We run charging bays for driverless shuttle buses and fleet cars, with no driver there to plug them in. We need an automatic charging robot arm on a floor-standing control pedestal that plugs in an AC charging gun and takes it out again.

1. Volume: 100 a year. Works cost under €15,000 each; all tooling under €100,000.
2. Inlets follow GB/T 20234.2 and sit 600 to 1,100 mm above the ground. Cars stop up to 10° askew. The arm also moves the charging flap.
3. The tool face must reach at least 1.2 m from the shoulder.
4. It carries 10 kg at the tool face and pushes the gun in with up to 140 N.
5. The tool face follows ISO 9409-1-50-4-M6, so that we can fit other tools.
6. The gun's 24 mm cable comes from a separate charger.
7. The pedestal, with its fittings, fits a kerb 350 mm wide and 500 mm deep. Parked, the arm stays under 1.6 m high. Total mass is under 100 kg. The floor is concrete and takes M16 anchors.
8. Supply: one 230 V, 16 A single-phase circuit.
9. It works outdoors at −10 to 45 °C, sealed to IP54.
10. People walk through the bay. It slows near them, stops on touch and obeys our site's stop button. With the mains off, staff can free the car by hand.
11. The gun is in within 30 s of the car stopping.
12. A failed arm is changed on site without moving the pedestal.
13. The maker is a machine builder with turning, milling, grinding, sheet-metal, welding and assembly shops. Its suppliers offer sand, gravity, die and investment casting, forging, extrusion, moulding in plastic and rubber, thermoforming, printing, composites, gears and electronics.

---

**What the plug asks of the arm**

A keyed plug fixes three positions and three angles, and the car may stand 10° askew. That takes six axes. The worst loads are 10 kg at full stretch and 140 N at the gun, taken here one at a time. I put the payload's centre 60 mm beyond the tool face.

Shoulder to elbow is 582 mm, elbow to wrist 459 and wrist to tool face 279, so the reach is 1,320 mm. The shoulder stands 830 mm high. With the gun level and its tip 1.1 m from the base axis, an inlet at 600 mm needs about 116° at the elbow and 58° at the wrist. One at 1,100 mm needs about 99° and 4°. The ranges are 155° and 95°.

**Layout choices**

| Choice | Taken | Alternative, and why it loses |
|---|---|---|
| Axes | Six | Five leave one of the plug's angles unset |
| Bending joints | Forks, each link held on both sides | Side-by-side joints save a cheek and a bearing, but each link steps sideways and hangs from one side |
| Gears | Strain wave | A planetary gear with 3 arcmin of play moves the tool 1.2 mm at 1,320 mm |
| Elbow | Axis 43 mm beside the upper arm's | An in-line fork shares 240° as ±120°; parking needs 141° one way |
| Pedestal | Four posts inside a thin shell | A load-bearing shell is weakened by its 222 × 370 mm door opening |

Parked, the upper arm leans back 24.5° and the forearm folds down. The top is then 830 + 547 + 50 = 1,427 mm high. Standing straight, the arm would reach 2,150 mm.

**Six joints from three drives**

Each joint is a hollow coaxial drive: crossed roller bearing, strain wave gear, frameless 48 V motor, spring-applied brake, two encoder rings and a drive board. Leads pass through the middle. J1 and J2 share a size, and so do J4, J5 and J6.

I allow 14 kg for the links beyond the shoulder, centred 0.83 m out.

| Joint | Worst steady load, N m | Motor × ratio × 75% | Peak |
|---|---|---|---|
| J1 base | 140 N × 1.17 m = 164 | 2.25 × 160 × 0.75 = 270 | 400 |
| J2 shoulder | 98 N × 1.38 m + 114 = 249 | 270 | 400 |
| J3 elbow | 98 N × 0.80 m + 38 = 116 | 1.2 × 160 × 0.75 = 144, rated at 140 | 200 |
| J4, J5 wrist | 98 N × 0.34 m + 6 = 39 | 0.5 × 120 × 0.75 = 45 | 68 |
| J6 tool roll | 98 N × 0.10 m off axis = 10 | 45 | 68 |

J2's brake holds 2.5 × 160 = 400 N m. Two 6 mm spring pins carry J2's peak into the fork: 400 / (2 × 0.034) = 5.9 kN each. The crossed roller bearings of J1 and J2 are rated for a tilting moment of 1,470 N m.

The upper arm is a 78 mm tube, bored to 71 at its ends. At 400 N m that section sees 400,000 / 14,600 = 27 MPa, a tenth of 6061-T6's yield.

**A narrow pedestal on anchors**

Unbolted, 78 kg on a half-width of 0.14 m resists only 107 N m, so the shoulder's load would tip it. Four M16 anchors hold it. At 400 N m sideways, the far pair pulls about 1 kN each.

The posts are 40 mm square tube with 3 mm walls. With their ends held square, a 140 N side push moves their tops about 0.04 mm. Shell and plinth carry none of the arm's load.

The arm's flange sits on the top cap. Six M8 screws hold it there, so the whole arm lifts off. They are reached through holes in the shoulder yoke, and if J1 seized with those holes elsewhere, nobody could undo them. So they end in the cap, and four more M8 screws hold the cap to the frame. These lie outside the shoulder's foot, in reach at every angle of J1, and free arm and cap together. Their heads are countersunk, because the shoulder's shells slide off only 1 mm above the cap. At 400 N m the far pair pulls 400 / (2 × 0.2) = 1 kN each. Thread lock fills their threads against rain, and sealant under their heads, not in the model yet, must keep it out of the joint between cap and frame, because they lie inside the cap's gasket.

**Holding the gun**

A split clamp grips the gun's shank. A collar sets its depth and a flat sets its angle. A geared pusher works the latch, a rubber-tipped rod moves the flap, and a stereo camera finds the inlet. The charging cable hangs free from the handle, so it needn't pass through the arm's joints.

**Materials and processes at 100 a year**

The tooling limit rules out die casting for seven different joint castings. Cutting the elbow yoke from solid would start with a 6.7 kg block. Investment casting needs only wax tools and gives thin walls. The same limit sends the small covers to printing. The two shoulder shells are large enough to earn moulds.

| Pieces | Material | Process | What it asks of the shape |
|---|---|---|---|
| Base housing, fork barrels, yokes | A356 | Investment cast, machined | Walls of about 4 mm, stock on seats |
| Far cheeks, top cap, clamp | 6061-T6 | Milled from plate | Flat outlines |
| Arm tubes, roll joints' housings, flanges, end shields | 6061-T6 | Turned | Round forms |
| Rotor shafts | 42CrMo4 | Turned, hardened, ground | Seats ground in one holding |
| Frame | S235 | Laser-cut plates, sawn posts, welded | Weld access |
| Plinth, shell | DC01 | Laser-cut strip, rolled corners | One seam each |
| Door, hatch | DC01 | Laser-cut | Flat sheet |
| Shoulder shells | ASA | Injection moulded | 0.6° draft |
| Small covers, wrist collar | PA12 | Sintered nylon | Free curves, no draft |
| Sleeve, bellows | EPDM | Pressed round a mandrel | Must stretch off it |
| Gaskets, wipers | Foam | Laser-cut | Flat shapes |

Gears, motors, brakes, encoders, bearings, gun, camera and cabinet electrics are bought.

**Rain, people and a dead supply**

Foam seals the cover joints and rings each fork's gear. Drains empty the shoulder's foot and the tool flange.

A radar sensor slows the tool to 250 mm/s near a person. A pump keeps the ribbed forearm sleeve and the wrist bellows at 5 kPa, and a pressure change trips the safety relay. The relay has an input for the site's stop button. It opens two contactors in series and drops the line that feeds the brakes.

With the mains off, a key switch releases the brakes from a battery, and the shorted motors let the arm sink slowly. A thumb pin opens the gun's latch.

**Leads through the joints**

Power, data, air and video run through the wire tubes. J1, J4 and J6 have 40 mm behind their boards for a slack loop that shares the twist. Air and video pass the wrist bend in an outside loop of 16 mm conduit.

**Building and servicing it**

1. Weld and coat the frame, then fit the electrics.
2. Lower the fitted-out plinth and shell over it, and screw the cap to the frame.
3. Build each drive on the bench. Brake and rear bearing go on before the gear, while the shaft's front end can still be supported.
4. Build the arm outward from J1 on a stand. Each far cheek goes on once the link is in its fork.
5. Lower the arm on to the cap, drive six screws, connect it, then close the shoulder shells and the door.

Whatever is wired on site or reset lies in the door's opening.

**Check against the brief**

The contact pads, extra sensors and gland called for under need 10 aren't yet in the model that follows. They hold up its release.

| Need | Verdict |
|---|---|
| 1 Cost | Not costed. Wax tools, printed covers and shared drives serve it; works cost and tooling must both be summed before release |
| 2 Inlets, flap | Gun bought to GB/T 20234.2. Heights met at 1.1 m out, as worked above; the 10° skew, finding the inlet and moving the flap to be tested |
| 3 Reach | Met: 1,320 mm against 1,200 |
| 4 Payload, push | Not shown: with the link masses allowed, rated torque covers each load alone, by only 8% at J2. At a 600 mm inlet the push puts 140 N × 0.57 m = 80 N m on J3, on top of the weight of tool and cable. Both loads must be summed with weighed links, then tested |
| 5 Tool face | Sizes met for tools that centre in the recess: four M6 on 50 mm, 31.5 mm recess 5 mm deep, 6 mm pin. For tools that centre over the outside, the 112 mm flange is turned back to leave a 63 mm spigot 8 mm high; that height has to be checked against the standard before release. Its fits, H7 for recess and pin hole and h8 for the spigot, must be added to the model |
| 6 Cable | Met: the 24 mm cable hangs free from the handle |
| 7 Size, mass | Met: 306 × 413 mm over antenna and stop button, on 350 × 500; 1,427 mm parked, under 1,600; 78 kg budgeted, 86 kg by the fuller estimate below, under 100 |
| 8 Supply | Met: (1,500 + 120 + 50) W / 0.9 / 230 V = 8.1 A, taken as 9 A of the 16 |
| 9 Weather | To be tested; heater and filter fan fitted |
| 10 People | The relay takes the site's stop, but its lead needs a gland that the plinth lacks. Hand release provided; the force to push the arm back through its gears has to be worked out and tested. The radar looks out of the front only, so sides and rear need sensors too. Slowing and touch response to be tested. Stopping on touch is missed at the upper arm, fork covers, forearm cone, wrist yoke, plate and collar, tool flange and gun holder: they need contact pads wired to the safety relay, and the pads' mass will eat into J2's margin. Room for the pads where the wrist plate sweeps past the fork, and for their leads in J4's wire tube, has to be checked |
| 11 30 s | To be tested; a 2.5 m path at 250 mm/s takes 10 s |
| 12 Arm change | Met. While J1 can turn: shells off, leads disconnected, six screws. If J1 has seized with the yoke's holes away from those screws: leads disconnected, the cap's four screws, and the arm lifts off with its cap; a spare arm is therefore kept with a cap of its own |
| 13 Shops | Met for shaping: each process above is on the list. Hardening, anodising and coating aren't, so you need to say who does them |

Weak spots, all still open:

- J2 has 21 N m in hand, which about 2.5 kg more in the links would use up. A fuller estimate puts the whole machine nearer 86 kg, so the links must be weighed early, pads included. If they use it up, J2 needs a stronger motor.
- The wrist is rigid and has no force sensor. The push is judged from each joint's two encoders; how closely has to be worked out.
- Only the forearm and wrist feel touch by air. Need 10 says what must change.
- The outside loop can snag, and needs a guard.
- At the highest inlet the wrist is almost straight, so J4 and J6 turn about nearly the same line and small sideways corrections need large turns. The path must reach such inlets from one side, which bends J5.
- Over the pedestal's rear the controller must stop J2 at 108°, before the arm meets the cap; the model still lets it turn to 120°.

design.py (build123d, millimetres) builds the pieces and their assembly, and ends with product, the parts list, where each made piece names the folder of its shop programs. Part 1 of 4:

FILE: design.py
"""Automatic charging robot: a six-axis arm with forked joints on a control pedestal, holding an AC charging gun."""

import math
from collections import defaultdict
from dataclasses import dataclass
from functools import cache

from build123d import *


# ---------------------------------------------------------------- Skeleton
SHOULDER_Z = 830
UPPER_ARM, ELBOW_OFFSET = 582, 43
FOREARM, FOREARM_OFFSET = 459, 13
WRIST = 279
POSE_J2, POSE_J3, POSE_J5 = -24.5, 141, 62.5  # from the arm standing straight up
J1_FACE, J4_FACE, J6_FACE = 700, 347, 267  # output faces above the floor, from the elbow, from the knuckle

# ---------------------------------------------------------------- Pedestal
CABINET_W, CABINET_D, CABINET_R, SHELL_T = 278, 378, 25, 1.5
CABINET_Y = (CABINET_D - CABINET_W) / 2  # the arm stands as far from the front as from the sides
FRONT, BACK, SIDE = -CABINET_W / 2, CABINET_D - CABINET_W / 2, CABINET_W / 2
PLINTH_H, PLINTH_PROUD, PLINTH_T, PLINTH_LAP = 175, 4, 2, 12
PLINTH_R = CABINET_R + PLINTH_PROUD
CAP_Z, CAP_T, CAP_PROUD, CAP_SKIN = 660, 25, 1.5, 4.5
FLOOR_T, MOUNT_T = 12, 15
PLATE_PLAY, PLATE_SHIFT = 1, 0.8  # play a side in shell and plinth; the plates lie toward the two walls that are screwed to them
POST, POST_WALL, POST_R, POST_X, POST_YS = 40, 3, 4.5, 108, (-108, 160)
ANCHOR_D, ANCHORS = 18, [(x, y) for x in (-60, 60) for y in (-112, 212)]  # for M16, clear of the electrics above
CAP_SCREWS = [(x, y) for x in (-POST_X, POST_X) for y in (POST_YS[0], 92)]  # outside the shoulder's foot, in reach at every angle of J1
BASE_FLANGE_D, BASE_FLANGE_T, BASE_PCD, BASE_BOLTS, BASE_PILOT_D, BASE_PILOT_L, BASE_PLAY = 184, 10, 168, 6, 120, 31, 0.2
BASE_MOUTH, BASE_DOWEL = 2, (8, 45)  # the housing's rim stands above its flange, and keeps water from J1's bearing
CAP_POCKET, CAP_POCKET_Y, MOUNT_WINDOW, MOUNT_WINDOW_Y, BAY_R = (220, 108), 160, (150, 70), 143, 20
WINDOW_W, WINDOW_H, WINDOW_Z = 59, 15, 591
BUTTON_D, BUTTON_HOLE, BUTTON_Z = 57, 50, 516
ANTENNA, ANTENNA_Y, ANTENNA_Z = (28, 37, 22), 200, 638
GLAND_Y, GLAND_Z, GLAND_M = 198, 148, 20  # M20 cable gland
DOOR_W, DOOR_H, DOOR_Y, DOOR_Z, DOOR_LAP = 262, 410, 26, 410, 20
GASKET_T, GASKET_GAP, CAP_GROOVE, GROOVE_PLAY, BASE_SEAL_D = 3, 2, 12, 0.2, 140  # foam, free and squeezed
DOOR_SCREW_Y, DOOR_SCREW_Z, DOOR_STUD_Y, STUD_HOLE, STUD_L = 45, 165, 95, 4, 10
HATCH, HATCH_Z, HATCH_LAP = (206, 102), 65, 16  # in the plinth's back, over the rear anchors
SWITCH_Z, MAGNET_Z, DOOR_SWITCH = 603, 587, (36, 14, 12)
PULL, PULL_Y, PULL_Z = (20, 82), -17, 443
STOP_Z, RELEASE_Z, STOP_HOLE, VENT, FAN_Z, OUTLET_Z, VENT_X = 612, 555, 22, 92, 260, 470, -30  # on the back
NOTCHES = (((0, FRONT), (78, 54)), ((VENT_X, BACK), (40, 88)), ((-SIDE, DOOR_Y), (32, 44)), ((-SIDE, 58), (14, 324)))  # middle and size; what is fitted inside shell and plinth passes the mounting plate here
PANEL_T, PANEL_W, PANEL_H, PANEL_Y, PANEL_Z, PANEL_SCREW_ZS = 2, 350, 610, 47, 325, (283, 547)
EARTH_Y, EARTH_Z, EARTH_T, FRAME_EARTH, PLINTH_EARTH_Z = -60, 280, 0.8, (-100, 60), 135
CLINCH_HOLE, CLINCH_H, RIVET_HOLE, RIVET_HEAD = 5.4, 2, 7, 1  # M4 clinch nut, M5 rivet nut
PANEL_X = POST_X - POST / 2 - RIVET_HEAD - PANEL_T
RAIL_W, RAIL_H, RAIL_L, SHORT_RAIL_L = 35, 7.5, 290, 170  # EN 60715 top hat
RAILS = {"supply": (65, 215, RAIL_L), "power": (65, 345, RAIL_L), "control": (65, 475, RAIL_L), "air": (130, 590, SHORT_RAIL_L)}  # y, z, length
SUPPLY, SUPPLY_Y, SUPPLY_Z = (250, 127, 84), 55, 85
RAIL_UNITS = {  # rail, y of each copy, width, height, depth; what is wired on site, reset or tested lies in the door's opening
    "Cabinet heater": ("supply", (175,), 40, 100, 60),
    "Mains filter": ("supply", (120,), 45, 110, 75),
    "Control supply": ("supply", (72,), 40, 125, 113),
    "Backup battery": ("supply", (20,), 54, 120, 115),
    "Surge protector": ("supply", (-30,), 36, 90, 66),
    "Braking shunt": ("power", (175,), 40, 110, 100),
    "Terminal block": ("power", (117,), 36, 60, 48),
    "Fuse block": ("power", (83,), 27, 70, 60),
    "Drive breaker": ("power", (40,), 54, 85, 70),
    "Earth terminal": ("power", (-8,), 36, 60, 48),
    "Mains breaker": ("power", (-46,), 36, 85, 70),
    "Controller": ("control", (161,), 70, 130, 110),
    "Network switch": ("control", (108,), 30, 110, 80),
    "Input output module": ("control", (78,), 25, 100, 70),
    "Safety relay": ("control", (46,), 36, 100, 112),
    "Contactor": ("control", (3, -44), 45, 78, 90),
    "Air pump": ("air", (175,), 42, 70, 70),
    "Air valve": ("air", (138,), 22, 60, 56),
    "Pressure switch": ("air", (106,), 32, 60, 50),
}

# ---------------------------------------------------------------- Fits and screws
SLIP, BOND, LEAD = 0.03, 0.1, 0.5  # play of a pilot, play of a spigot or bonded seat, lead-in chamfer
EDGE = 0.3  # cut edges that a hand meets are broken by this much
PITCH = {3: 0.5, 4: 0.7, 5: 0.8, 6: 1, 8: 1.25, 12: 1, 16: 1.5}
CLEARANCE = {3: 3.4, 4: 4.5, 5: 5.5, 6: 6.6, 8: 9}
COUNTERBORE = {3: 6.2, 4: 7.5, 5: 9.5, 6: 11, 8: 14}
CAP_HEAD = {3: 5.5, 4: 7, 5: 8.5, 6: 10, 8: 13}
KEY = {3: 2.5, 4: 3, 5: 4, 6: 5, 8: 6}
TIGHT = 0.01  # a thin bearing's inner ring on a ground seat, k5
DOWEL_D, DOWEL_L = 4, 12
CLOCK_PIN = (4, 12)  # spring pin through each core tube and its socket


# ---------------------------------------------------------------- Drives: z runs from the output face to the board
@dataclass(frozen=True)
class Drive:
    size: int  # strain wave gear
    ratio: int
    gear_d: float
    gear_l: float
    cup_d: float
    spline_w: float
    gear_pcd: float
    gear_m: int
    gear_seat: float  # where the heads of the gear screws bear
    gear_screw: int
    race_w: float  # crossed roller bearing, with rollers of 5, 4 and 3
    ring_d: float
    out_pcd: float
    out_m: int
    out_screw: int
    flange_t: float  # motor flange
    stator_d: float
    stator_bore: float
    stator_l: float
    end_turns: float
    brake_d: float
    brake_l: float
    shaft_d: float
    front_d: float  # front rotor bearing
    front_w: float
    seal_d: float
    seal_w: float
    rear_d: float  # rear rotor bearing
    tube_d: float  # wire tube
    trunnion_d: float
    shield_d: float

    flange_z = property(lambda s: s.gear_l + s.flange_t)
    front_z = property(lambda s: s.gear_l + 1)
    clip_d = property(lambda s: s.shaft_d - 2 * CLIP_GROOVE_DEPTH)
    stack_z = property(lambda s: s.flange_z + 1 + s.end_turns)
    stack_l = property(lambda s: s.stator_l - 2 * s.end_turns)
    brake_z = property(lambda s: s.flange_z + s.stator_l + 2)
    pilot_z = property(lambda s: s.brake_z + s.brake_l)
    rear_z = property(lambda s: s.pilot_z + SHIELD_PILOT)
    recess_z = property(lambda s: s.rear_z + SHIELD_T - RECESS_DEPTH)
    board_z = property(lambda s: s.rear_z + SHIELD_T + PILLAR_H)
    rear_bore = property(lambda s: s.brake_d + 2)
    slot_r = property(lambda s: (s.trunnion_d - SLOT_W) / 2 - 3)
    lead_r = property(lambda s: max(s.rear_bore / 2 + 0.5, 25))
    out_grip = property(lambda s: s.out_m - 1)
    cheek_t = property(lambda s: s.out_grip + s.out_m)
    out_depth = property(lambda s: s.out_screw - s.out_grip + 1)  # of the holes in the output ring, which stay clear of its roller groove
    pin_l = property(lambda s: 4 * s.out_m - 4)
    tube_bore = property(lambda s: s.tube_d - 2 * TUBE_WALL)
    brake_pilot = property(lambda s: s.shaft_d + 12)


LARGE = Drive(size=32, ratio=160, gear_d=110, gear_l=53, cup_d=81, spline_w=14, gear_pcd=100, gear_m=5, gear_seat=8, gear_screw=60,
              race_w=17, ring_d=84, out_pcd=68, out_m=6, out_screw=16, flange_t=5, stator_d=85, stator_bore=59, stator_l=28, end_turns=4, brake_d=62, brake_l=16,
              shaft_d=25, front_d=37, front_w=7, seal_d=32, seal_w=4, rear_d=32, tube_d=16, trunnion_d=80, shield_d=112)
MEDIUM = Drive(size=25, ratio=160, gear_d=85, gear_l=43, cup_d=63, spline_w=10, gear_pcd=77, gear_m=4, gear_seat=7, gear_screw=50,
               race_w=14, ring_d=64, out_pcd=50, out_m=5, out_screw=12, flange_t=4, stator_d=68, stator_bore=46, stator_l=25, end_turns=4, brake_d=52, brake_l=13,
               shaft_d=20, front_d=32, front_w=7, seal_d=26, seal_w=4, rear_d=27, tube_d=14, trunnion_d=70, shield_d=94)
SMALL = Drive(size=17, ratio=120, gear_d=62, gear_l=34, cup_d=43, spline_w=7, gear_pcd=56, gear_m=3, gear_seat=6, gear_screw=40,
              race_w=14, ring_d=46, out_pcd=40, out_m=4, out_screw=8, flange_t=4, stator_d=50, stator_bore=36, stator_l=22, end_turns=3, brake_d=44, brake_l=12,
              shaft_d=17, front_d=26, front_w=5, seal_d=23, seal_w=3, rear_d=23, tube_d=12, trunnion_d=70, shield_d=72.6)
RING_SCREWS, RING_PROUD, RING_PILOT = 8, 2.5, 1.5
PIN_ANGLES = (90, 180)  # two spring pins clock each output one way only, and carry its torque
TUBE_WALL, TUBE_LIP = 0.4, 1  # the smallest wire tube passes an XT30 plug, 11 across
BORE_SEAL, BRAKE_PILOT_L = (6, 3), 1  # over the wire tube, and width
AIR_GAP, REAR_W, SPRING_GAP, SPRING_T, CORD = 0.5, 4, 0.8, 0.25, 1.5
SHIELD_PILOT, SHIELD_FLANGE, SHIELD_T, RECESS_D, RECESS_DEPTH = 2, 3, 11, 49, 6
SLOT_W, SLOT_ANGLE, LEAD_WAY, LEAD_HOLE, LEAD_ANGLE = 6, 50, 9, 12.5, 105  # ways for the harness and for the motor and brake leads with their plugs
DRIVE_FLAT = 0.6  # on the rotor shaft, in the wave generator and in the brake's hub
CLIP_T, CLIP_WALL, CLIP_SLIT, CLIP_GROOVE_W, CLIP_GROOVE_DEPTH = 0.5, 1.5, 1.5, 0.6, 0.3  # light single-turn retaining ring on the rotor shaft, and its groove
TRUNNION_W, TRUNNION_SECTION = 7, 7.5  # thin ball bearings of series 67
MAGNET_D, HEAD_D, HEAD_PCD = 32, 48, 42
PILLAR_H, PILLAR_PCD, PILLAR_ANGLES = 6, 60, (72, 180, 288)
GAP_PAD, GAP_PAD_ANGLES = (29.5, 8, 19), (48, 134, 254)  # radius, width and arc of the three pads that cool the board
GAP_PAD_T, GAP_PAD_BITE = 7, 0.2  # free thickness, and how far the fitted pad is drawn into the board
BOARD_D, BOARD_T, BOARD_GAP, BOARD_HOLE = 69, 1.6, 22, 3.2
SOCKETS = {  # the middle of each mouth on the board, and the way it faces
    "power in": (-15, -8.5, 30), "power out": (-14, 8, -30), "motor": (-3, 16, -90), "brake": (12.5, 12.5, -90), "tool": (22, 12.5, -90),
    "data in": (8.75, -12.5, 90), "data out": (21, -12.5, 90), "encoder": (-4, -12.5, 90),
}


# ---------------------------------------------------------------- Forks: the origin lies on the joint's axis, y along it, and the link comes from -z
@dataclass(frozen=True)
class Fork:
    drive: Drive
    radius: float  # of the cheeks
    half: float  # half of the width over the covers
    gap: float  # half of the room between the cheeks
    face: float  # the output face from the middle
    foot: float  # lower edge of the cheeks
    floor: float  # of the slot
    way: tuple  # x, z and size of the cable hole in the near cheek
    eye: float  # cable hole on the axis
    crown: float  # power of the covers' curve
    step: float  # the near cheek's outer part stands back by this much under the crown
    cheek_m: int
    cheek_screws: tuple  # x, z
    dowels: tuple
    near_screws: tuple  # x, z of the cover screws
    far_screws: tuple
    barrel_d: float
    neck_d: float
    neck_l: float
    spigot_d: float
    spigot_l: float
    window: tuple  # cable way in the neck: width, from and to along the drive
    inset: float  # the cheeks stand back from the covers' outside by this much
    tape: float  # foam between them, free
    pad: float
    offset: float = 0

    outer = property(lambda s: s.face + s.drive.cheek_t)
    mouth = property(lambda s: s.face - s.gap + 1)
    clock = property(lambda s: -math.degrees(math.asin(s.offset / s.drive.slot_r)))


SHOULDER = Fork(LARGE, radius=61, half=84, gap=46, face=64, foot=-121, floor=-84, way=(0, -102, 24), eye=36, crown=0, step=6,
                cheek_m=6, cheek_screws=((-47, -94), (47, -94), (-47, -110), (47, -110)), dowels=((-34, -102), (34, -102)),
                near_screws=((-41, -66), (41, -66)), far_screws=((-41, -66), (41, -66)),
                barrel_d=116, neck_d=78, neck_l=58.5, spigot_d=71, spigot_l=40, window=(28, 75, 93), inset=4.2, tape=2, pad=3)
ELBOW = Fork(MEDIUM, radius=49.5, half=72, gap=41, face=52, foot=-96, floor=-66, way=(-43, -77, 16), eye=26, crown=4.5, step=9,
             cheek_m=5, cheek_screws=((-76, -73), (-10, -73), (-76, -85), (-10, -85)), dowels=((-63, -79), (-23, -79)),
             near_screws=((17, 12), (-68, -43), (-6, -48)), far_screws=((-56, -2), (-68, -43), (-6, -52)),
             barrel_d=98, neck_d=72, neck_l=54, spigot_d=66, spigot_l=6, window=(24, 62, 80), inset=3.8, tape=2, pad=5, offset=FOREARM_OFFSET)
KNUCKLE = Fork(SMALL, radius=54, half=63, gap=33, face=47, foot=-70, floor=-48, way=(0, -56, 12), eye=24, crown=3.2, step=12,
               cheek_m=5, cheek_screws=((-25, -57), (25, -57)), dowels=((-13, -57), (13, -57)),
               near_screws=((-27, -44), (27, -44)), far_screws=((-30, -42), (30, -42)),
               barrel_d=76, neck_d=62, neck_l=55, spigot_d=56, spigot_l=5, window=(16, 55, 71), inset=4, tape=2, pad=5)
COVER_T, FAR_CHEEK_T, RIB, COVER_BOSS, CAST_R = 2.5, 9, 4, 10, 2.5
TAPE_W, WIPER_T, WIPER_SQUEEZE, GEAR_ROOM, SKIRT_TAPE_Z, CUFF_GAP = 6, 3, 0.6, 3, -96, 1.4  # the covers' seals
KNUCKLE_CORNER = 22
SILL_BORE = 92  # the sill in the knuckle's far cover, which presses the tape on the cuff's step
BACK_PAD, BACK_PAD_X = (20, 50, 12), -76.5  # the forearm meets it when it leans back
LEG_HALF, KNEE_R, CROOK_R = 44.5, 75, 30  # the elbow's dog-leg
NECK_SCREWS = {ELBOW: (6, 20, 14, 16), KNUCKLE: (5, 17, 12, 16)}  # thread, across, along, length
NECK_FLOOR = 6

# ---------------------------------------------------------------- Shoulder and upper arm
FOOT_D, FOOT_Z, FOOT_RIM, FOOT_CONE, FOOT_BLEND, COLUMN_EDGE = 210, 686, 716, 18, 8, 13
DRAFT, SLOT_SAG = 0.6, 1.3  # the shells' sides and the floor of their slot lean
FOOT_SCREW_Z, FOOT_SCREW_ANGLE, SLOT_R, SLOT_DROP = 698, 27, 28, 2  # the shells' slot ends under the yoke's, so that an overrun spares them
LIGHT_D, LIGHT_BORE, LIGHT_T, LIGHT_SUNK = 90, 75, 1.4, 0.6
TURRET_T, WELL_D, TUBE_BORE = 5, 82, 70
TUBE_D, TUBE_END, COLLAR_D = 78, 472, 80
SEAM_D, SEAM_W, SEAM_STRETCH, TUBE_SCREWS, TUBE_SCREW_IN = 83, 9, 1.8, 4, 5
ELBOW_NECK_D, ELBOW_FLARE, ELBOW_BORE = 82, (-102, -91), 58

# ---------------------------------------------------------------- Forearm and wrist
CONE = ((72, 54), (80, 78, -60), (104, 101, -45), (105, 120))  # diameter, distance from the elbow, radius of the blend
CORE_D, CORE_WALL, CORE_START, SEAT_D, SEAT_L = 80, 3, 92, 96, 8
CORE_BORE, CORE_END_D, RING_BORE, RING_STEP = 72, 79.4, 73, 12  # the core tubes as drawn, their turned ends, and the O-ring's bore beyond the screws
ROLL_SEAL, DRAIN_D, DRAIN_ANGLES = (98, 84, 2), 3.5, (50, 130)
ROLL_SPIGOT, ROLL_SCREW_Z, ROLL_SEAT = 52, 59, (3, 22)
AIR_RING, AIR_GROOVE = (69, 2), (69.8, 67.5, 70.2)  # O-ring, and its groove's diameter, from and to
CUFF_BORE = 94  # the sleeves' front ends are stretched on to their seats
SLEEVE_D, SLEEVE_ROOT, SLEEVE_PITCH, SLEEVE_RIBS = 107, 100, 7, 32
TEE_AT = 190
CUFF = ((106, -113.5), (106, -108, -20), (99, -88, -60), (101, -70), (101, KNUCKLE.floor))
CUFF_WELL_D, CUFF_WELL_W, LOOP_AT, LOOP_D, LOOP_M = 90, 56, -92, 16, 16
LOOP_BORE, LOOP_SOCKET, COLLAR_PLAY, STEM_D = 11, 12, 0.4, 5
PLATE_D, PLATE_RIM, PLATE_END, PLATE_STEP = 128, 63, 76, 2.5  # the step lets the plate meet pad and yoke before the covers
COLLAR_AT, COLLAR_H, LOOP_PORT_AT = 106, 39, 124
FOLD_PITCH, FOLD_ROOT, FOLD_T, SHORT_FOLDS, LONG_FOLDS = 10, 104, 1.6, (3, 120), (11, 123)  # count, diameter
FLANGE_D, FLANGE_H = 112, 22
ISO_PCD, ISO_RECESS, ISO_DEPTH, ISO_PIN = 50, 31.5, 5, 6  # ISO 9409-1-50-4-M6
ISO_SPIGOT_D, ISO_SPIGOT_H = 63, 8  # for tools that centre over the outside

# ---------------------------------------------------------------- Tool: z runs from the flange toward the gun
TOOL_PLATE_D, TOOL_PLATE_T, TOOL_EYE = 104, 8, 20
SPACERS, SPACER_LS, BRIDGE_T = ((-18, 31), (24, 31), (46, -9)), (50, 30), 2
BRIDGE_Z = TOOL_PLATE_T + SPACER_LS[0]
CLAMP_Z, CLAMP_T, CLAMP_GAP, CLAMP_SPAN = BRIDGE_Z + BRIDGE_T + SPACER_LS[1], 22, 1, 48
GUN_X, SHANK_D, SHANK_Z, GUN_KNEE, GUN_TILT = 8, 36, 80, 142, 18
GUN_D, GUN_L, HANDLE_D, HANDLE_L, HANDLE_RISE, CHARGING_CABLE_D = 55, 73, 44, 76, 14, 24
NOSE_D, NOSE_FLAT, NOSE_L = 51, 18.6, 28  # vehicle plug to GB/T 20234.2; nose and barrel are as wide as that standard asks
POWER_PINS, SIGNAL_PINS = ((0, 0), (-16, 0), (16, 0), (-8, -13.9), (8, -13.9)), ((-8, 11.2), (8, 11.2))  # PE, L, N, NC1, NC2; CC, CP
SHANK_FLAT, SHANK_COLLAR = 16, 42  # they set the gun's angle and depth in the clamp
LATCH_STROKE, LATCH_GAP, LATCH_BUTTON_Z, LATCH_TAIL_Z = 5, 0.5, 66, 136  # the hook is clear after 3.5 of the stroke
LATCH_W, LATCH_PIVOT, LATCH_PIN = 8, (24, 40), 4  # above and along the barrel
THUMB_Z, THUMB_L, THUMB_SEAT, THUMB_SLOT = 70.5, 55, 4, (11, 64, 88)
ROD, ROD_D, ROD_L, ROD_TIP = (52, -28), 19, 44, 8
ROD_THREAD, ROD_RELIEF = 14, (6.4, 2.5)
CAMERA, CAMERA_AT = (24, 50, 66), (52, 30, 87)
CAMERA_DOWEL, CAMERA_DOWELS = (3, 10), ((9, 5), (27, 17.5))  # y and z on the clamp block
SONAR, SONAR_D, SONAR_Z = (-27, 16), 12, 120
HOLDER = ((1, 110, 110, 50, 0, 0), (12, 110, 110, 50, 0, 0), (55, 100, 100, 34, 2, 2), (114, 88, 88, 20, 4, 3))  # z, width, depth, corner radius, middle in x and y


# ================================================================ Features
CUT = Mode.SUBTRACT
DOWN, UP = (Align.CENTER, Align.CENTER, Align.MAX), (Align.CENTER, Align.CENTER, Align.MIN)


def polar(r, angle):
    return r * math.cos(math.radians(angle)), r * math.sin(math.radians(angle))


def outline(corners, plane=Plane.XY):
    """A closed outline; a third value chamfers that corner, or rounds it if negative."""
    points = [c[:2] for c in corners]
    turning = sum(a[0] * b[1] - a[1] * b[0] for a, b in zip(points, points[1:] + points[:1]))
    with BuildSketch(plane) as s:
        Polygon(*(points if turning > 0 else points[::-1]), align=None)
        for x, y, size in (c for c in corners if len(c) > 2 and c[2]):
            corner = s.vertices().sort_by_distance((x, y, 0))[0]
            chamfer(corner, size) if size > 0 else fillet(corner, -size)
    return s.sketch


def turned(*corners, mode=Mode.ADD):
    """Revolves corners of (diameter, z) about z."""
    revolve(outline([(d / 2, *rest) for d, *rest in corners], Plane.XZ), Axis.Z, mode=mode)


def ring(d, bore, z0, z1, mode=Mode.ADD):
    turned((bore, z0), (d, z0), (d, z1), (bore, z1), mode=mode)


def bolt_circle(pcd, z, angles, flip=False):
    """Places on a circle; their z points out of the holes, which is down if flipped."""
    return [Pos(*polar(pcd / 2, a), z) * Rot(180 * flip, 0, 0) for a in angles]


def spaced(count, start=0.0):
    return [start + 360 * k / count for k in range(count)]


def radial(d, z, angles):
    return [Rot(0, 0, a) * Pos(d / 2, 0, z) * Rot(0, 90, 0) for a in angles]


def across(spots, y):
    """Places on a face square to a fork's axis, looking away from the fork's middle."""
    return [Pos(x, y, z) * Rot(-math.copysign(90, y), 0, 0) for x, z in spots]


def on_top(spots, z, flip=False):
    return [Pos(x, y, z) * Rot(180 * flip, 0, 0) for x, y in spots]


def lifted(places, by):
    return [p * Pos(0, 0, by) for p in places]


def drilled(places, d, depth):
    with Locations(*places):
        Cylinder(d / 2, depth, align=DOWN, mode=CUT)


def tapped(places, m, depth):
    """Blind threads, with the tap drill three pitches deeper."""
    drilled(places, m, depth)
    drilled(places, m - PITCH[m], depth + 3 * PITCH[m])


def counterbored(seats, m, grip, sunk):
    drilled(seats, CLEARANCE[m], grip)
    drilled(lifted(seats, sunk), COUNTERBORE[m], sunk)


def countersunk(places, m, depth):
    drilled(lifted(places, 1), CLEARANCE[m], depth + 1)
    with Locations(*lifted(places, 1)):
        Cone(0, 1.12 * m + 1, 1.12 * m + 1, align=DOWN, mode=CUT)


def rounded_box(size, radius, at=Plane.XY, mode=Mode.ADD):
    """Stands on the plane, with its upright edges rounded."""
    with BuildSketch(at) as s:
        RectangleRounded(size[0], size[1], radius)
    extrude(s.sketch, size[2], mode=mode)


def at_y(y):
    """The plane square to a fork's axis, with the fork's x and z as its x and y."""
    return Plane.XZ.offset(-y)


def slab(sketch, y0, y1, mode=Mode.ADD):
    extrude(at_y(y0) * sketch, y1 - y0, dir=(0, 1, 0), mode=mode)


def disc(d, *spots):
    with BuildSketch() as s:
        with Locations(*spots or [(0, 0)]):
            Circle(d / 2)
    return s.sketch


# ================================================================ Standard parts
@cache
def make_cap_screw(m, length):
    with BuildPart() as p:
        turned((0, -length), (m, -length, PITCH[m] / 2), (m, 0), (CAP_HEAD[m], 0), (CAP_HEAD[m], m, m / 10), (0, m))
        with BuildSketch(Plane.XY.offset(m)):
            RegularPolygon(KEY[m] / 2, 6, major_radius=False)
        extrude(amount=-0.55 * m, mode=CUT)
    return p.part


@cache
def make_button_screw(m, length):
    with BuildPart() as p:
        turned((0, -length), (m, -length, PITCH[m] / 2), (m, 0), (1.9 * m, 0), (1.9 * m, 0.1 * m), (1.5 * m, 0.38 * m), (0.8 * m, 0.55 * m), (0, 0.55 * m))
        with BuildSketch(Plane.XY.offset(0.55 * m)):
            RegularPolygon((KEY[m] - 0.5) / 2, 6, major_radius=False)
        extrude(amount=-0.35 * m, mode=CUT)
    return p.part


@cache
def make_countersunk_screw(m, length):
    with BuildPart() as p:
        turned((0, -length), (m, -length, PITCH[m] / 2), (m, -0.62 * m), (2.24 * m, 0), (0, 0))
        with BuildSketch():
            RegularPolygon((KEY[m] - 0.5) / 2, 6, major_radius=False)
        extrude(amount=-0.4 * m, mode=CUT)
    return p.part


@cache
def make_dowel(d, length):
    with BuildPart() as p:
        turned((0, 0), (d, 0, 0.4), (d, length, 0.4), (0, length))
    return p.part


@cache
def make_spring_pin(d, length):  # drawn closed, as it sits in its hole
    with BuildPart() as p:
        turned((0.6 * d, 0), (d, 0, 0.4), (d, length, 0.4), (0.6 * d, length))
    return p.part


@cache
def make_lip_seal(bore, d, width):
    with BuildPart() as p:
        turned((bore + 0.6, 0), (bore + 2, 0), (bore + 2, 1.6), (d - 2, 1.6), (d - 2, 0), (d + 0.2, 0), (d + 0.2, width), (bore + 0.6, width), (bore - 0.4, 0.7))
    return p.part


@cache
def make_clinch_stud():
    with BuildPart() as p:
        turned((0, 0), (STUD_HOLE, 0), (STUD_HOLE, STUD_L, 0.35), (0, STUD_L))
    return p.part


@cache
def make_spacer(m, flats, length, stud):
    """Hexagon spacer with a stud below and a thread above."""
    with BuildPart() as p:
        with BuildSketch():
            RegularPolygon(flats / 2, 6, major_radius=False)
        extrude(amount=length)
        ring(m, 0, -stud, 0)
        drilled([Pos(0, 0, length)], m, min(length - 1, 2 * m))
    return p.part


@cache
def make_panel_nut(m):
    with BuildPart() as p:
        with BuildSketch():
            RegularPolygon(m / 2 + 3, 6, major_radius=False)
            Circle(m / 2, mode=CUT)
        extrude(amount=5)
    return p.part


@cache
def make_clinch_nut():
    with BuildPart() as p:
        turned((4, -0.9), (CLINCH_HOLE, -0.9), (CLINCH_HOLE, 0), (7.9, 0), (7.9, CLINCH_H), (4, CLINCH_H))
    return p.part


@cache
def make_inner_ring(bore, d, width):
    with BuildPart() as p:
        ring(bore + (d - bore) / 3, bore, 0, width)
        ring(d, bore + (d - bore) / 3 - 0.7, width / 3 - 0.02, 2 * width / 3 + 0.02, CUT)
    return p.part


@cache
def make_outer_ring(bore, d, width):
    """With its row of balls, which runs in the inner ring's groove."""
    split = bore + (d - bore) / 3 + 0.5
    with BuildPart() as p:
        turned((split, 0), (d, 0, 0.3), (d, width, 0.3), (split, width))
        ring(split, split - 1.14, width / 3, 2 * width / 3)
    return p.part


# ================================================================ Drives
def output_seats(d):
    return bolt_circle(d.out_pcd, -d.out_grip, spaced(RING_SCREWS, 22.5), flip=True)


def pin_seats(d):
    """The outer ends of the spring pins in a link and its output ring."""
    return bolt_circle(d.out_pcd, -d.cheek_t, PIN_ANGLES, flip=True)


def gear_seats(d):
    return bolt_circle(d.gear_pcd, d.gear_seat, spaced(RING_SCREWS, 22.5), flip=True)


def shield_seats(d):
    return bolt_circle(d.trunnion_d - 9, d.rear_z + 8, spaced(4, 45))


def brake_seats(d):
    return bolt_circle(min(d.brake_d - 8, 42), d.recess_z - 3.2, spaced(3, 30))


def head_seats(d):
    return bolt_circle(HEAD_PCD, d.recess_z + 5, (0, 180))


def pillar_seats(d):
    return bolt_circle(PILLAR_PCD, d.rear_z + SHIELD_T, PILLAR_ANGLES)


@cache
def make_roller_inner_ring(d):
    """The wire tube stops against the lip in its bore."""
    with BuildPart() as p:
        turned((d.tube_bore, 0, LEAD), (d.ring_d, 0, LEAD), (d.ring_d, d.race_w), (d.tube_d + 0.04, d.race_w, LEAD), (d.tube_d + 0.04, TUBE_LIP), (d.tube_bore, TUBE_LIP))
        drilled(lifted(output_seats(d), -d.out_grip) + lifted(pin_seats(d), -d.cheek_t), d.out_m, d.out_depth)
    return p.part


@cache
def make_roller_outer_ring(d):
    lip, bore = d.gear_pcd - CAP_HEAD[d.gear_m] - 0.6, d.ring_d + 0.4
    with BuildPart() as p:
        turned((bore, RING_PROUD), (lip, RING_PROUD), (lip, d.gear_seat), (d.gear_d - SLIP, d.gear_seat), (d.gear_d - SLIP, d.race_w), (bore, d.race_w))
        drilled(gear_seats(d), CLEARANCE[d.gear_m], d.race_w)
    return p.part


def o_ring_bore(d):
    return d.cup_d + 3.5


@cache
def make_circular_spline(d):
    teeth_z, room = d.gear_l - d.spline_w, d.ring_d + 2
    with BuildPart() as p:
        turned((room, d.race_w), (d.gear_d - SLIP, d.race_w), (d.gear_d - SLIP, d.gear_l, LEAD), (d.cup_d + 0.3, d.gear_l), (d.cup_d + 0.3, teeth_z), (room, teeth_z))
        ring(o_ring_bore(d) + 4, o_ring_bore(d), d.gear_l - 0.8 * CORD, d.gear_l, CUT)
        drilled(gear_seats(d), CLEARANCE[d.gear_m], d.gear_l)
    return p.part


@cache
def make_flexspline(d):
    boss, floor, rim = 0.62 * d.cup_d, d.race_w + 1.5, d.gear_l - 1
    with BuildPart() as p:
        turned((d.tube_d + 1, d.race_w), (boss, d.race_w), (boss, floor), (d.cup_d, floor, 1), (d.cup_d, rim), (d.cup_d - 1.6, rim),
               (d.cup_d - 1.6, floor + 0.8, 0.6), (boss, floor + 0.8), (boss, floor + 2), (d.tube_d + 1, floor + 2))
    return p.part


def generator_z(d):
    return d.gear_l - d.spline_w - d.seal_w - 1


def drive_flat(seat, z, length, play=0.0, mode=Mode.ADD):
    with Locations((0, seat / 2 - DRIVE_FLAT + play, z)):
        Box(10, 2, length, align=(Align.CENTER, Align.MIN, Align.MIN), mode=mode)


def bore_seal_z(d):
    return generator_z(d) - 1 - BORE_SEAL[1]


@cache
def make_wave_generator(d):
    """Cam and thin bearing on an Oldham hub. The hub stops on the shaft's end, is bonded and driven by its flat, and its nose seals the grease from the shaft's bore."""
    z0, bore, race, seat = generator_z(d), d.shaft_d + TIGHT + SLIP, d.cup_d - 1.9, d.tube_d + BORE_SEAL[0]
    with BuildPart() as p:
        turned((seat, bore_seal_z(d)), (d.shaft_d + 6, bore_seal_z(d)), (d.shaft_d + 6, z0), (race, z0), (race, d.gear_l - 1.5), (race - 10, d.gear_l - 1.5), (race - 10, z0 + d.spline_w),
               (bore, z0 + d.spline_w), (bore, z0), (d.tube_d + 1, z0), (d.tube_d + 1, z0 - 1), (seat, z0 - 1))
        drive_flat(d.shaft_d, z0, d.spline_w, SLIP / 2)
    return p.part


@cache
def make_o_ring(d):
    with BuildPart() as p:
        Torus((o_ring_bore(d) + CORD) / 2, CORD / 2)
    return p.part


@cache
def make_motor_flange(d):
    hub, nose, end = d.front_d + 4, d.gear_l - d.seal_w, d.front_z + d.front_w
    with BuildPart() as p:
        turned((d.seal_d, nose, 0.3), (d.seal_d + 5, nose), (d.seal_d + 5, d.gear_l), (d.gear_d - SLIP, d.gear_l), (d.gear_d - SLIP, d.flange_z, LEAD),
               (hub, d.flange_z), (hub, end), (d.front_d + SLIP, end, 0.3), (d.front_d + SLIP, d.front_z), (d.seal_d, d.front_z))
        drilled(gear_seats(d), CLEARANCE[d.gear_m], d.flange_z)
    return p.part


def make_shaft_seal(d):
    return make_lip_seal(d.shaft_d, d.seal_d, d.seal_w)


def make_bore_seal(d):
    return make_lip_seal(d.tube_d, d.tube_d + BORE_SEAL[0], BORE_SEAL[1])


@cache
def make_stator(d):
    z0, z1, skin = d.stack_z, d.stack_z + d.stack_l, d.stator_d - 0.06
    with BuildPart() as p:
        turned((d.stator_bore + 2, z0 - d.end_turns, 1), (d.stator_d - 3, z0 - d.end_turns, 1), (d.stator_d - 3, z0), (skin, z0), (skin, z1), (d.stator_d - 3, z1),
               (d.stator_d - 3, z1 + d.end_turns, 1), (d.stator_bore + 2, z1 + d.end_turns, 1), (d.stator_bore + 2, z1), (d.stator_bore, z1), (d.stator_bore, z0), (d.stator_bore + 2, z0))
    return p.part


@cache
def make_rotor(d):
    with BuildPart() as p:
        ring(d.stator_bore - 2 * AIR_GAP, d.shaft_d + 3.04, d.stack_z, d.stack_z + d.stack_l)
    return p.part


def shaft_blank(d):
    """Seats from the front: wave generator, seal and bearing; rotor; collar; brake hub; rear bearing; encoder ring."""
    b, bore, z0, z1 = d.shaft_d, d.tube_d + 1, generator_z(d), d.recess_z + 2.5
    seat, shoulder, collar = b + TIGHT, d.front_z + d.front_w, d.stack_z + d.stack_l
    with BuildPart() as p:
        turned((bore, z0), (seat, z0, LEAD), (seat, shoulder), (b + 3, shoulder, 0.3), (b + 3, collar), (b + 7, collar), (b + 7, d.brake_z), (b + 2, d.brake_z),
               (b + 2, d.pilot_z, 0.3), (seat, d.pilot_z), (seat, d.recess_z + 0.5, 0.3), (b - 1.5, d.recess_z + 0.5), (b - 1.5, z1, 0.3), (bore, z1))
    return p.part


@cache
def make_rotor_shaft(d):
    with BuildPart() as p:
        add(shaft_blank(d))
        ring(d.shaft_d + 1, d.clip_d, d.front_z - CLIP_GROOVE_W, d.front_z, CUT)
        drive_flat(d.shaft_d, generator_z(d), d.spline_w, mode=CUT)
        drive_flat(d.shaft_d + 2, d.brake_z, d.brake_l, mode=CUT)
    return p.part


@cache
def make_retaining_ring(d):
    """Holds the shaft in its front bearing against the wave generator's thrust, which turns rearward when the load drives the gear."""
    with BuildPart() as p:
        ring(d.clip_d + 2 * CLIP_WALL, d.clip_d, 0, CLIP_T)
        Box(d.shaft_d, CLIP_SLIT, CLIP_T, align=(Align.MIN, Align.CENTER, Align.MIN), mode=CUT)
    return p.part


@cache
def make_wire_tube(d):
    end = d.recess_z + 8
    with BuildPart() as p:
        turned((d.tube_bore, TUBE_LIP), (d.tube_d, TUBE_LIP, 0.2), (d.tube_d, end, 0.2), (d.tube_bore, end))
    return p.part


@cache
def make_brake_body(d):
    """Coil, springs, armature and pressure plate, centred on the end shield's spigot."""
    z, bore, recess = d.brake_z, d.shaft_d + 9, d.pilot_z - BRAKE_PILOT_L - 0.3
    with BuildPart() as p:
        turned((bore, z), (d.brake_d, z), (d.brake_d, d.pilot_z), (d.brake_pilot, d.pilot_z, 0.3), (d.brake_pilot, recess), (bore, recess),
               (bore, z + 4.1), (d.brake_d - 4, z + 4.1), (d.brake_d - 4, z + 1.5), (bore, z + 1.5))
        drilled(lifted(brake_seats(d), d.pilot_z - d.recess_z + 3.2), 3, 6)
    return p.part


@cache
def make_brake_disc(d):
    """The hub slides against the shaft's collar, is bonded and driven by a flat; the lined disc floats on its splines, which are left out"""
    z, bore, hub = d.brake_z, d.shaft_d + 2 + SLIP, d.shaft_d + 7
    with BuildPart() as p:
        turned((bore, z), (hub, z), (hub, z + 1.7), (d.brake_d - 6, z + 1.7), (d.brake_d - 6, z + 3.9), (hub, z + 3.9), (hub, z + 8), (bore, z + 8))
        drive_flat(d.shaft_d + 2, z, 8, SLIP / 2)
    return p.part


@cache
def make_wave_spring(d):
    """Preloads the rotor's bearings: its crests are drawn 0.15 into ring and shield."""
    reach, low, high = d.rear_d / 2, -0.15, SPRING_GAP + 0.15 - SPRING_T
    crests = [(reach * (k / 2.2), (low, high)[k % 2]) for k in range(-3, 4)]
    with BuildPart() as p:
        extrude(outline(crests + [(x, z + SPRING_T) for x, z in crests[::-1]], Plane.XZ), reach, both=True)
        ring(d.rear_d - 0.3, d.rear_d - 3, -1, 2, Mode.INTERSECT)
    return p.part


def cable_slots(d):
    """The end shield's two ways: a kidney for the harness and a hole for the motor and brake leads."""
    with BuildSketch() as s:
        SlotArc(Edge.make_circle(d.slot_r, start_angle=-SLOT_ANGLE / 2, end_angle=SLOT_ANGLE / 2), SLOT_W)
        with Locations(polar(d.lead_r, LEAD_ANGLE)):
            Circle(LEAD_HOLE / 2)
    return s.sketch


@cache
def make_lead_grommet():
    """Slit, so that it goes round the leads once their plugs are through."""
    with BuildPart() as p:
        turned((7.4, 0), (LEAD_HOLE + 0.3, 0, 0.4), (LEAD_HOLE + 0.3, SHIELD_T), (7.4, SHIELD_T, -1))
    return p.part


@cache
def make_end_shield(d):
    """Holds rear bearing, brake, encoder head and board; in a fork its rim is the trunnion."""
    pilot, flange, end, seat = d.rear_bore - SLIP, d.rear_z + SHIELD_FLANGE, d.rear_z + SHIELD_T, d.pilot_z + REAR_W + SPRING_GAP
    bore, trunnion = d.rear_d + 2 * TIGHT, d.trunnion_d + 3 * TIGHT  # the rear bearing floats, the trunnion's is tight
    spigot, nose = d.brake_pilot - BOND, d.pilot_z - BRAKE_PILOT_L
    with BuildPart() as p:
        turned((bore, nose, 0.3), (spigot, nose, 0.3), (spigot, d.pilot_z), (pilot, d.pilot_z, LEAD), (pilot, d.rear_z), (d.shield_d, d.rear_z), (d.shield_d, flange), (trunnion, flange),
               (trunnion, end, 0.3), (RECESS_D, end), (RECESS_D, d.recess_z), (d.shaft_d + 2, d.recess_z), (d.shaft_d + 2, seat), (bore, seat))
        extrude(Plane.XY.offset(d.pilot_z) * cable_slots(d), end - d.pilot_z, mode=CUT)
        counterbored(shield_seats(d), 3, 10, 3)
        counterbored(brake_seats(d), 3, 4, 3.2)
        drilled(lifted(head_seats(d), -5), 3, 7)
        tapped(pillar_seats(d), 3, 6.5)
    return p.part


@cache
def make_motor_magnet(d):
    with BuildPart() as p:
        ring(MAGNET_D, d.shaft_d - 1.46, 0, 2)
    return p.part


@cache
def make_output_magnet(d):
    """Its lip seats on the end of the wire tube, and rounds that edge for the leads."""
    with BuildPart() as p:
        turned((d.tube_d + 0.04, 0), (MAGNET_D, 0), (MAGNET_D, 2.5), (d.tube_d + 4, 3.5), (d.tube_bore, 3.5, -0.8), (d.tube_bore, 2.5), (d.tube_d + 0.04, 2.5))
    return p.part


@cache
def make_encoder_head(d):
    """Reads the motor's ring below it and the output's ring above; its bush steadies the wire tube."""
    feet = bolt_circle(HEAD_PCD, 0, (0, 180))
    with BuildPart() as p:
        with BuildSketch(Plane.XY.offset(3)):
            Circle(MAGNET_D / 2 + 2)
            Rectangle(HEAD_PCD, 5)
            Circle(d.tube_d / 2 + 0.05, mode=CUT)
        extrude(amount=2)
        with Locations(*feet):
            Cylinder((HEAD_D - HEAD_PCD) / 2, 5, align=UP)
        drilled(lifted(feet, 5), CLEARANCE[3], 5)
    return p.part


def board_outline():
    with BuildSketch() as s:
        Circle(BOARD_D / 2)
        with Locations((BOARD_D / 2, 0)):
            SlotCenterToCenter(BOARD_D, BOARD_GAP, mode=CUT)
    return s.sketch


@cache
def make_drive_board():
    with BuildPart() as p:
        extrude(board_outline(), BOARD_T)
        drilled(bolt_circle(PILLAR_PCD, BOARD_T, PILLAR_ANGLES), BOARD_HOLE, BOARD_T)
    return p.part


@cache
def make_gap_pad():
    """As fitted: the board squeezes it from its free thickness to the pillars' height, and its low parts bed in it."""
    radius, width, arc = GAP_PAD
    with BuildPart() as p:
        with BuildSketch():
            SlotArc(Edge.make_circle(radius, start_angle=-arc / 2, end_angle=arc / 2), width)
        extrude(amount=PILLAR_H + GAP_PAD_BITE)
    return p.part


def housing_bores(d, mouth, stock=0.0):
    """The inside of a drive's housing from the rear to the mouth: end shield, end turns, stator, gear."""
    seat, lead = d.stack_z + d.stack_l - stock, 0 if stock else LEAD
    corners = [(d.rear_bore, d.rear_z + stock, lead), (d.rear_bore, d.brake_z - stock), (d.stator_d - 2, d.brake_z - stock), (d.stator_d - 2, seat), (d.stator_d, seat),
               (d.stator_d, d.flange_z - stock, lead), (d.gear_d, d.flange_z - stock), (d.gear_d, mouth - stock, lead)]
    return [(size - 2 * stock, *rest) for size, *rest in corners]


def housing_ways(d, reach, clock=0.0):
    """Pockets in a housing's rear face, under the end shield's slots."""
    with BuildSketch() as s:
        Circle(reach)
        Polygon((0, 0), polar(2 * reach, clock - 32), polar(2 * reach, clock + 32), align=None, mode=Mode.INTERSECT)
        fillet(s.vertices().sort_by_distance((0, 0, 0))[1:], 3.2)
        with Locations(polar(d.slot_r + 4.5 - 10, clock + LEAD_ANGLE)):
            SlotOverall(20, LEAD_WAY, rotation=clock + LEAD_ANGLE)
    return s.sketch


def housing_holes(d, clock=0.0):
    turn = Rot(0, 0, clock)
    tapped([turn * s for s in lifted(gear_seats(d), d.gear_seat - d.flange_z)], d.gear_m, d.gear_screw - d.flange_z + d.gear_seat + 1.5)
    tapped([turn * s for s in lifted(shield_seats(d), -8)], 3, 9)


def base_spots():
    return [polar(BASE_PCD / 2, a) for a in spaced(BASE_BOLTS, 30)]


def base_dowel(z, flip=False):
    return on_top([(BASE_PCD / 2, 0)], z, flip)


def base_seats():
    return on_top(base_spots(), J1_FACE - CAP_Z - CAP_T - BASE_FLANGE_T, flip=True)


@cache
def base_casting(stock=0.0):
    """Its flange lies on the top cap, so that the whole arm lifts off; its pilot goes through the cap into the mounting plate."""
    d, under, skin = LARGE, J1_FACE - CAP_Z - CAP_T, SHOULDER.barrel_d
    with BuildPart() as p:
        turned(*housing_bores(d, BASE_MOUTH, stock), (skin, BASE_MOUTH - stock), (skin, under - BASE_FLANGE_T - stock),
               (BASE_FLANGE_D, under - BASE_FLANGE_T - stock), (BASE_FLANGE_D, under + stock), (BASE_PILOT_D - BASE_PLAY + 2 * stock, under + stock),
               (BASE_PILOT_D - BASE_PLAY + 2 * stock, under + BASE_PILOT_L - 2 * stock), (skin, under + BASE_PILOT_L + BASE_PILOT_D - skin), (skin, d.rear_z + stock))
        extrude(Plane.XY.offset(d.brake_z - 2) * housing_ways(d, d.slot_r + 6), 30, mode=CUT)
    return p.part


@cache
def make_base_housing():
    with BuildPart() as p:
        add(base_casting())
        housing_holes(LARGE)
        drilled(base_seats(), CLEARANCE[8], BASE_FLANGE_T)
        drilled(base_dowel(base_seats()[0].position.Z, flip=True), BASE_DOWEL[0] + BOND, BASE_FLANGE_T)
    return p.part


def roll_seats():
    return radial(CORE_D - 0.6, ROLL_SCREW_Z, spaced(4, 45))


def roll_ways():
    return housing_ways(SMALL, SMALL.slot_r + 4)


@cache
def roll_blank():
    """J4 and J6: a seat for the sleeve in front, a spigot for the core tube behind."""
    d, spigot, land, step = SMALL, CORE_D - 2 * CORE_WALL - BOND, RING_BORE - 2 * BOND, ROLL_SPIGOT + RING_STEP
    with BuildPart() as p:
        turned(*housing_bores(d, ROLL_SEAT[0]), (SEAT_D, ROLL_SEAT[0], 1), (SEAT_D, ROLL_SEAT[1]), (CORE_D, ROLL_SEAT[1]), (CORE_D, ROLL_SPIGOT), (spigot, ROLL_SPIGOT),
               (spigot, step, 0.3), (land, step), (land, d.rear_z, LEAD))
    return p.part


@cache
def make_roll_housing():
    d = SMALL
    with BuildPart() as p:
        add(roll_blank())
        ring(CORE_D, *AIR_GROOVE, CUT)
        extrude(Plane.XY.offset(d.brake_z - 2) * roll_ways(), 30, mode=CUT)
        housing_holes(d)
        tapped(lifted(roll_seats(), 0.3 - CORE_WALL), 4, 8.5)
    return p.part


@cache
def make_air_ring():
    """Keeps the sleeve's air from passing the screws and the spigot."""
    with BuildPart() as p:
        Torus(sum(AIR_RING) / 2, AIR_RING[1] / 2)
    return p.part


@cache
def make_roll_seal():
    """Closed-cell foam on the face of J4 and J6; the next link slides on its greased skin."""
    with BuildPart() as p:
        ring(*ROLL_SEAL[:2], 0, ROLL_SEAL[2])
    return p.part


# ================================================================ Forks
def neck_plane(f, x=0.0):
    """In a barrel, square to its neck, with x across and y along the drive."""
    return Plane((x, -f.offset, f.face), x_dir=(0, 1, 0), z_dir=(1, 0, 0))


def neck_window(f):
    width, z0, z1 = f.window
    with BuildSketch() as s:
        with Locations((0, (z0 + z1) / 2 - f.face)):
            RectangleRounded(width, z1 - z0, 6)
    return s.sketch


def neck_spots(f):
    _, x, y, _ = NECK_SCREWS[f]
    return [(i * x, j * y) for i in (-1, 1) for j in (-1, 1)]


def neck_hollow(f, end):
    """The room in the shoulder's neck: its floor follows the barrel, so that the wall stays even."""
    with BuildPart() as p:
        extrude(neck_plane(f) * disc(f.spigot_d - 2 * RIB), end)
        ring(f.barrel_d + RIB, 0, 0, 2 * f.face, CUT)
    return p.part


@cache
def barrel_casting(f, stock=0.0):
    """The housing of J2, J3 or J5, with the neck of the next link."""
    d, end = f.drive, f.neck_l + f.spigot_l
    with BuildPart() as p:
        ring(f.barrel_d, 0, f.mouth - stock, d.rear_z + stock)
        extrude(neck_plane(f) * disc(f.neck_d), f.neck_l + stock)
        extrude(neck_plane(f) * disc(f.spigot_d - BOND + 2 * stock), end + stock)
        if not stock:
            chamfer(p.faces().sort_by(Axis.X)[-1].edges(), LEAD)
        turned((0, f.mouth - 5), (0, d.rear_z + 5), (4 * end, d.rear_z + 5), (4 * end, d.rear_z + stock), *housing_bores(d, f.mouth, stock), (4 * end, f.mouth - stock), (4 * end, f.mouth - 5), mode=CUT)
        extrude(Plane.XY.offset(d.brake_z - 2) * housing_ways(d, f.barrel_d / 2 - RIB, f.clock), 30, mode=CUT)
        extrude(neck_plane(f, end + stock) * neck_window(f), d.stator_d / 2 + RIB - end - stock, mode=CUT)
        if f is SHOULDER:
            add(neck_hollow(f, end + stock), mode=CUT)
    return p.part


def tube_seats(z):
    return radial(TUBE_D - 0.4, z, spaced(TUBE_SCREWS, 45))


@cache
def make_barrel(f):
    with BuildPart() as p:
        add(barrel_casting(f))
        housing_holes(f.drive, f.clock)
        if f is SHOULDER:
            drilled([neck_plane(f).location * s for s in tube_seats(f.neck_l + TUBE_SCREW_IN)], 3, 12)
        else:
            m, _, _, length = NECK_SCREWS[f]
            tapped([neck_plane(f, f.neck_l + f.spigot_l).location * Pos(*s) for s in neck_spots(f)], m, length - NECK_FLOOR + 1.5)
    return p.part

@cache
def cheek_outline(f, inset=0.0):
    """A cheek seen along the axis: round at the joint, and at the elbow bent by 45 degrees."""
    r, foot = f.radius - inset, f.foot + inset * (f is not SHOULDER)
    if f is ELBOW:
        left, right, reach = -ELBOW_OFFSET - LEG_HALF + inset, -ELBOW_OFFSET + LEG_HALF - inset, r * math.sqrt(2)
        share = (LEG_HALF - inset) / LEG_HALF
        corners = [(*polar(r, 135), 0), (left, left + reach, KNEE_R * share), (left, foot, 7 * share), (right, foot, 7 * share), (right, right - reach, CROOK_R * share), (*polar(r, -45), 0)]
    else:
        corner = 0 if f is SHOULDER else KNUCKLE_CORNER * r / f.radius
        corners = [(-r, 0, 0), (-r, foot, corner), (r, foot, corner), (r, 0, 0)]
    with BuildSketch() as s:
        with BuildLine():
            Polyline(*[c[:2] for c in corners])
            ThreePointArc(corners[-1][:2], polar(r, 45 if f is ELBOW else 90), corners[0][:2])
        make_face()
        for x, z, radius in (c for c in corners if c[2]):
            fillet(s.vertices().sort_by_distance((x, z, 0))[0], radius)
    return s.sketch


def behind_gear(f):
    """The part of a near cheek that is left beside the gear: the large gears fill the cheek's round end."""
    edge = {SHOULDER: 26, ELBOW: 24, KNUCKLE: -f.radius}[f]
    with BuildSketch() as s:
        Rectangle(300, 200, align=(Align.CENTER, Align.MAX))
    return Rot(0, 0, -45 * (f is ELBOW)) * Pos(0, -edge) * s.sketch


def cheek_pocket(f):
    with BuildSketch() as s:
        add(cheek_outline(f, f.step + RIB if f is SHOULDER else f.step + RIB - 1))
        add(behind_gear(f), mode=Mode.INTERSECT)
        Circle(f.drive.gear_d / 2 + 1.5 + RIB, mode=CUT)
        with Locations((0, f.foot + RIB if f is SHOULDER else 0)):
            Rectangle(300, 300, align=(Align.CENTER, Align.MIN if f is SHOULDER else Align.CENTER), mode=Mode.INTERSECT)
        with Locations((0, -26 if f is KNUCKLE else 99)):
            Rectangle(300, 300, align=(Align.CENTER, Align.MIN), mode=CUT)
        with Locations(*f.near_screws):
            Circle(COVER_BOSS / 2 + 1, mode=CUT)
    face = s.faces().sort_by(SortBy.AREA)[-1]
    return Sketch([Face(face.outer_wire().offset_2d(-CAST_R).offset_2d(CAST_R), face.inner_wires())])


def near_cheek(f, stock):
    """Adds the cheek that the drive's output is screwed to: a pot round the gear on a pocketed leg."""
    d, land = f.drive, f.face - RING_PILOT
    slab(cheek_outline(f, f.inset) & behind_gear(f), -f.gap - FAR_CHEEK_T, -f.gap)
    slab(cheek_outline(f, f.step) & behind_gear(f), -land, -f.gap)
    slab(disc(d.gear_d + GEAR_ROOM), -land, -f.gap + 1, CUT)
    slab(cheek_outline(f, f.step), -f.outer, -land)
    if not stock:
        slab(disc(d.ring_d + SLIP), -f.face, -land, CUT)
    slab(disc(f.eye), -f.outer, -land, CUT)
    slab(cheek_pocket(f), -f.outer, -f.gap - RIB, CUT)
    slab(disc(f.way[2], f.way[:2]), -f.outer, -20, CUT)


def drive_place(f):
    """A fork's drive, in the frame of the link that it moves."""
    return Plane((0, -f.face, 0), x_dir=(0, 0, 1), z_dir=(0, 1, 0)).location


def output_clock(f):
    """Turns the output ring so that its screws miss the cover's."""
    return Rot(0, 0, 10 * (f is ELBOW))


def output_holes(d, frame):
    """Cuts the holes for the screws and pins of a drive's output ring."""
    counterbored([frame * s for s in output_seats(d)], d.out_m, d.out_grip + 1, d.out_m)
    drilled([frame * s for s in pin_seats(d)], d.out_m, d.cheek_t)


def yoke_holes(f):
    d = f.drive
    output_holes(d, drive_place(f) * output_clock(f))
    for spot in f.near_screws:
        drilled(across([spot], -f.outer), 3, d.cheek_t) if math.hypot(*spot) < d.ring_d / 2 else tapped(across([spot], -f.outer), 3, 7)
    tapped(across(f.cheek_screws, f.gap), f.cheek_m, 12)
    drilled(across(f.dowels, f.gap), DOWEL_D, DOWEL_L / 2)


def output_socket(d, face, stock):
    """Cuts the pilot and the cable hole for a drive's output ring under a yoke."""
    ring(d.ring_d + SLIP - 2 * stock, 0, face - RING_PILOT - 1, face - stock, CUT)
    ring(d.tube_d + 8, 0, face - RING_PILOT, face + d.cheek_t, CUT)


def under_yoke(face):
    return Pos(0, 0, face) * Rot(180, 0, 0)


def foot_angles():
    return FOOT_SCREW_ANGLE, 180 - FOOT_SCREW_ANGLE, 180 + FOOT_SCREW_ANGLE, -FOOT_SCREW_ANGLE


@cache
def shoulder_casting(stock=0.0):
    f, face, rim = SHOULDER, J1_FACE - SHOULDER_Z, FOOT_D - 2 * COVER_T - 0.4
    with BuildPart() as p:
        turned((0, face - RING_PILOT), (LARGE.ring_d + 12, face - RING_PILOT), (LARGE.ring_d + 12, f.foot - TURRET_T), (rim - 18, f.foot - TURRET_T),
               (rim - 18, FOOT_SCREW_Z - SHOULDER_Z - 5), (rim, FOOT_SCREW_Z - SHOULDER_Z - 5), (rim, f.foot), (0, f.foot))
        with BuildSketch(Plane.XY.offset(f.foot)):
            with Locations((0, stock / 2)):
                Rectangle(2 * (f.radius - f.inset), 2 * f.gap + stock)
        extrude(amount=f.floor - f.foot)
        near_cheek(f, stock)
        ring(WELL_D, 0, face + LARGE.cheek_t, f.floor, CUT)
        output_socket(LARGE, face, stock)
    return p.part


@cache
def make_shoulder_yoke():
    with BuildPart() as p:
        add(shoulder_casting())
        yoke_holes(SHOULDER)
        output_holes(LARGE, under_yoke(J1_FACE - SHOULDER_Z))
        drilled(on_top(base_spots(), SHOULDER.foot), COUNTERBORE[8], TURRET_T)  # the base's screws pass here, and rain drains
        drilled(radial(FOOT_D - 2 * COVER_T, FOOT_SCREW_Z - SHOULDER_Z, foot_angles()), 3, 11)
    return p.part


@cache
def elbow_casting(stock=0.0):
    f, neck_z = ELBOW, TUBE_END - UPPER_ARM
    tip, axis = neck_z - SHOULDER.spigot_l, Pos(-ELBOW_OFFSET, 0)
    with BuildPart() as stem:
        turned((0, tip), (SHOULDER.spigot_d - BOND + 2 * stock, tip, 0 if stock else 1), (SHOULDER.spigot_d - BOND + 2 * stock, neck_z - stock),
               (ELBOW_NECK_D - 2, neck_z - stock), (ELBOW_NECK_D - 2, ELBOW_FLARE[0]), (0, ELBOW_FLARE[0]))
        rounded_box((2 * LEG_HALF - 2, 2 * f.gap, f.floor - ELBOW_FLARE[0]), 3, Plane.XY.offset(ELBOW_FLARE[0]))
        turned((ELBOW_NECK_D - 2, ELBOW_FLARE[0]), (ELBOW_NECK_D + 44, ELBOW_FLARE[1]), (200, ELBOW_FLARE[1]), (200, ELBOW_FLARE[0]), mode=CUT)
        if stock:
            slab(outline([(-40, ELBOW_FLARE[1]), (40, ELBOW_FLARE[1]), (40, f.floor), (-40, f.floor)]), f.gap - 1, f.gap + stock)
        ring(ELBOW_BORE, 0, tip, f.floor - 3, CUT)
    with BuildPart() as p:
        add(stem.part.moved(axis))
        near_cheek(f, stock)
    return p.part


@cache
def make_elbow_yoke():
    with BuildPart() as p:
        add(elbow_casting())
        yoke_holes(ELBOW)
        drilled([Pos(-ELBOW_OFFSET, 0) * s for s in tube_seats(TUBE_END - UPPER_ARM - TUBE_SCREW_IN)], 3, 12)
    return p.part


def loop_port():
    return Pos(CUFF[2][0] / 2 + 3, 0, LOOP_AT) * Rot(0, 90, 0)


def cuff_well():
    with BuildSketch() as s:
        Circle(CUFF_WELL_D / 2)
        Rectangle(CUFF_WELL_D, CUFF_WELL_W, mode=Mode.INTERSECT)
        with Locations(*[(x, CUFF_WELL_W / 2) for x, _ in KNUCKLE.cheek_screws]):
            RectangleRounded(14, 24, 4, mode=CUT)
    return s.sketch
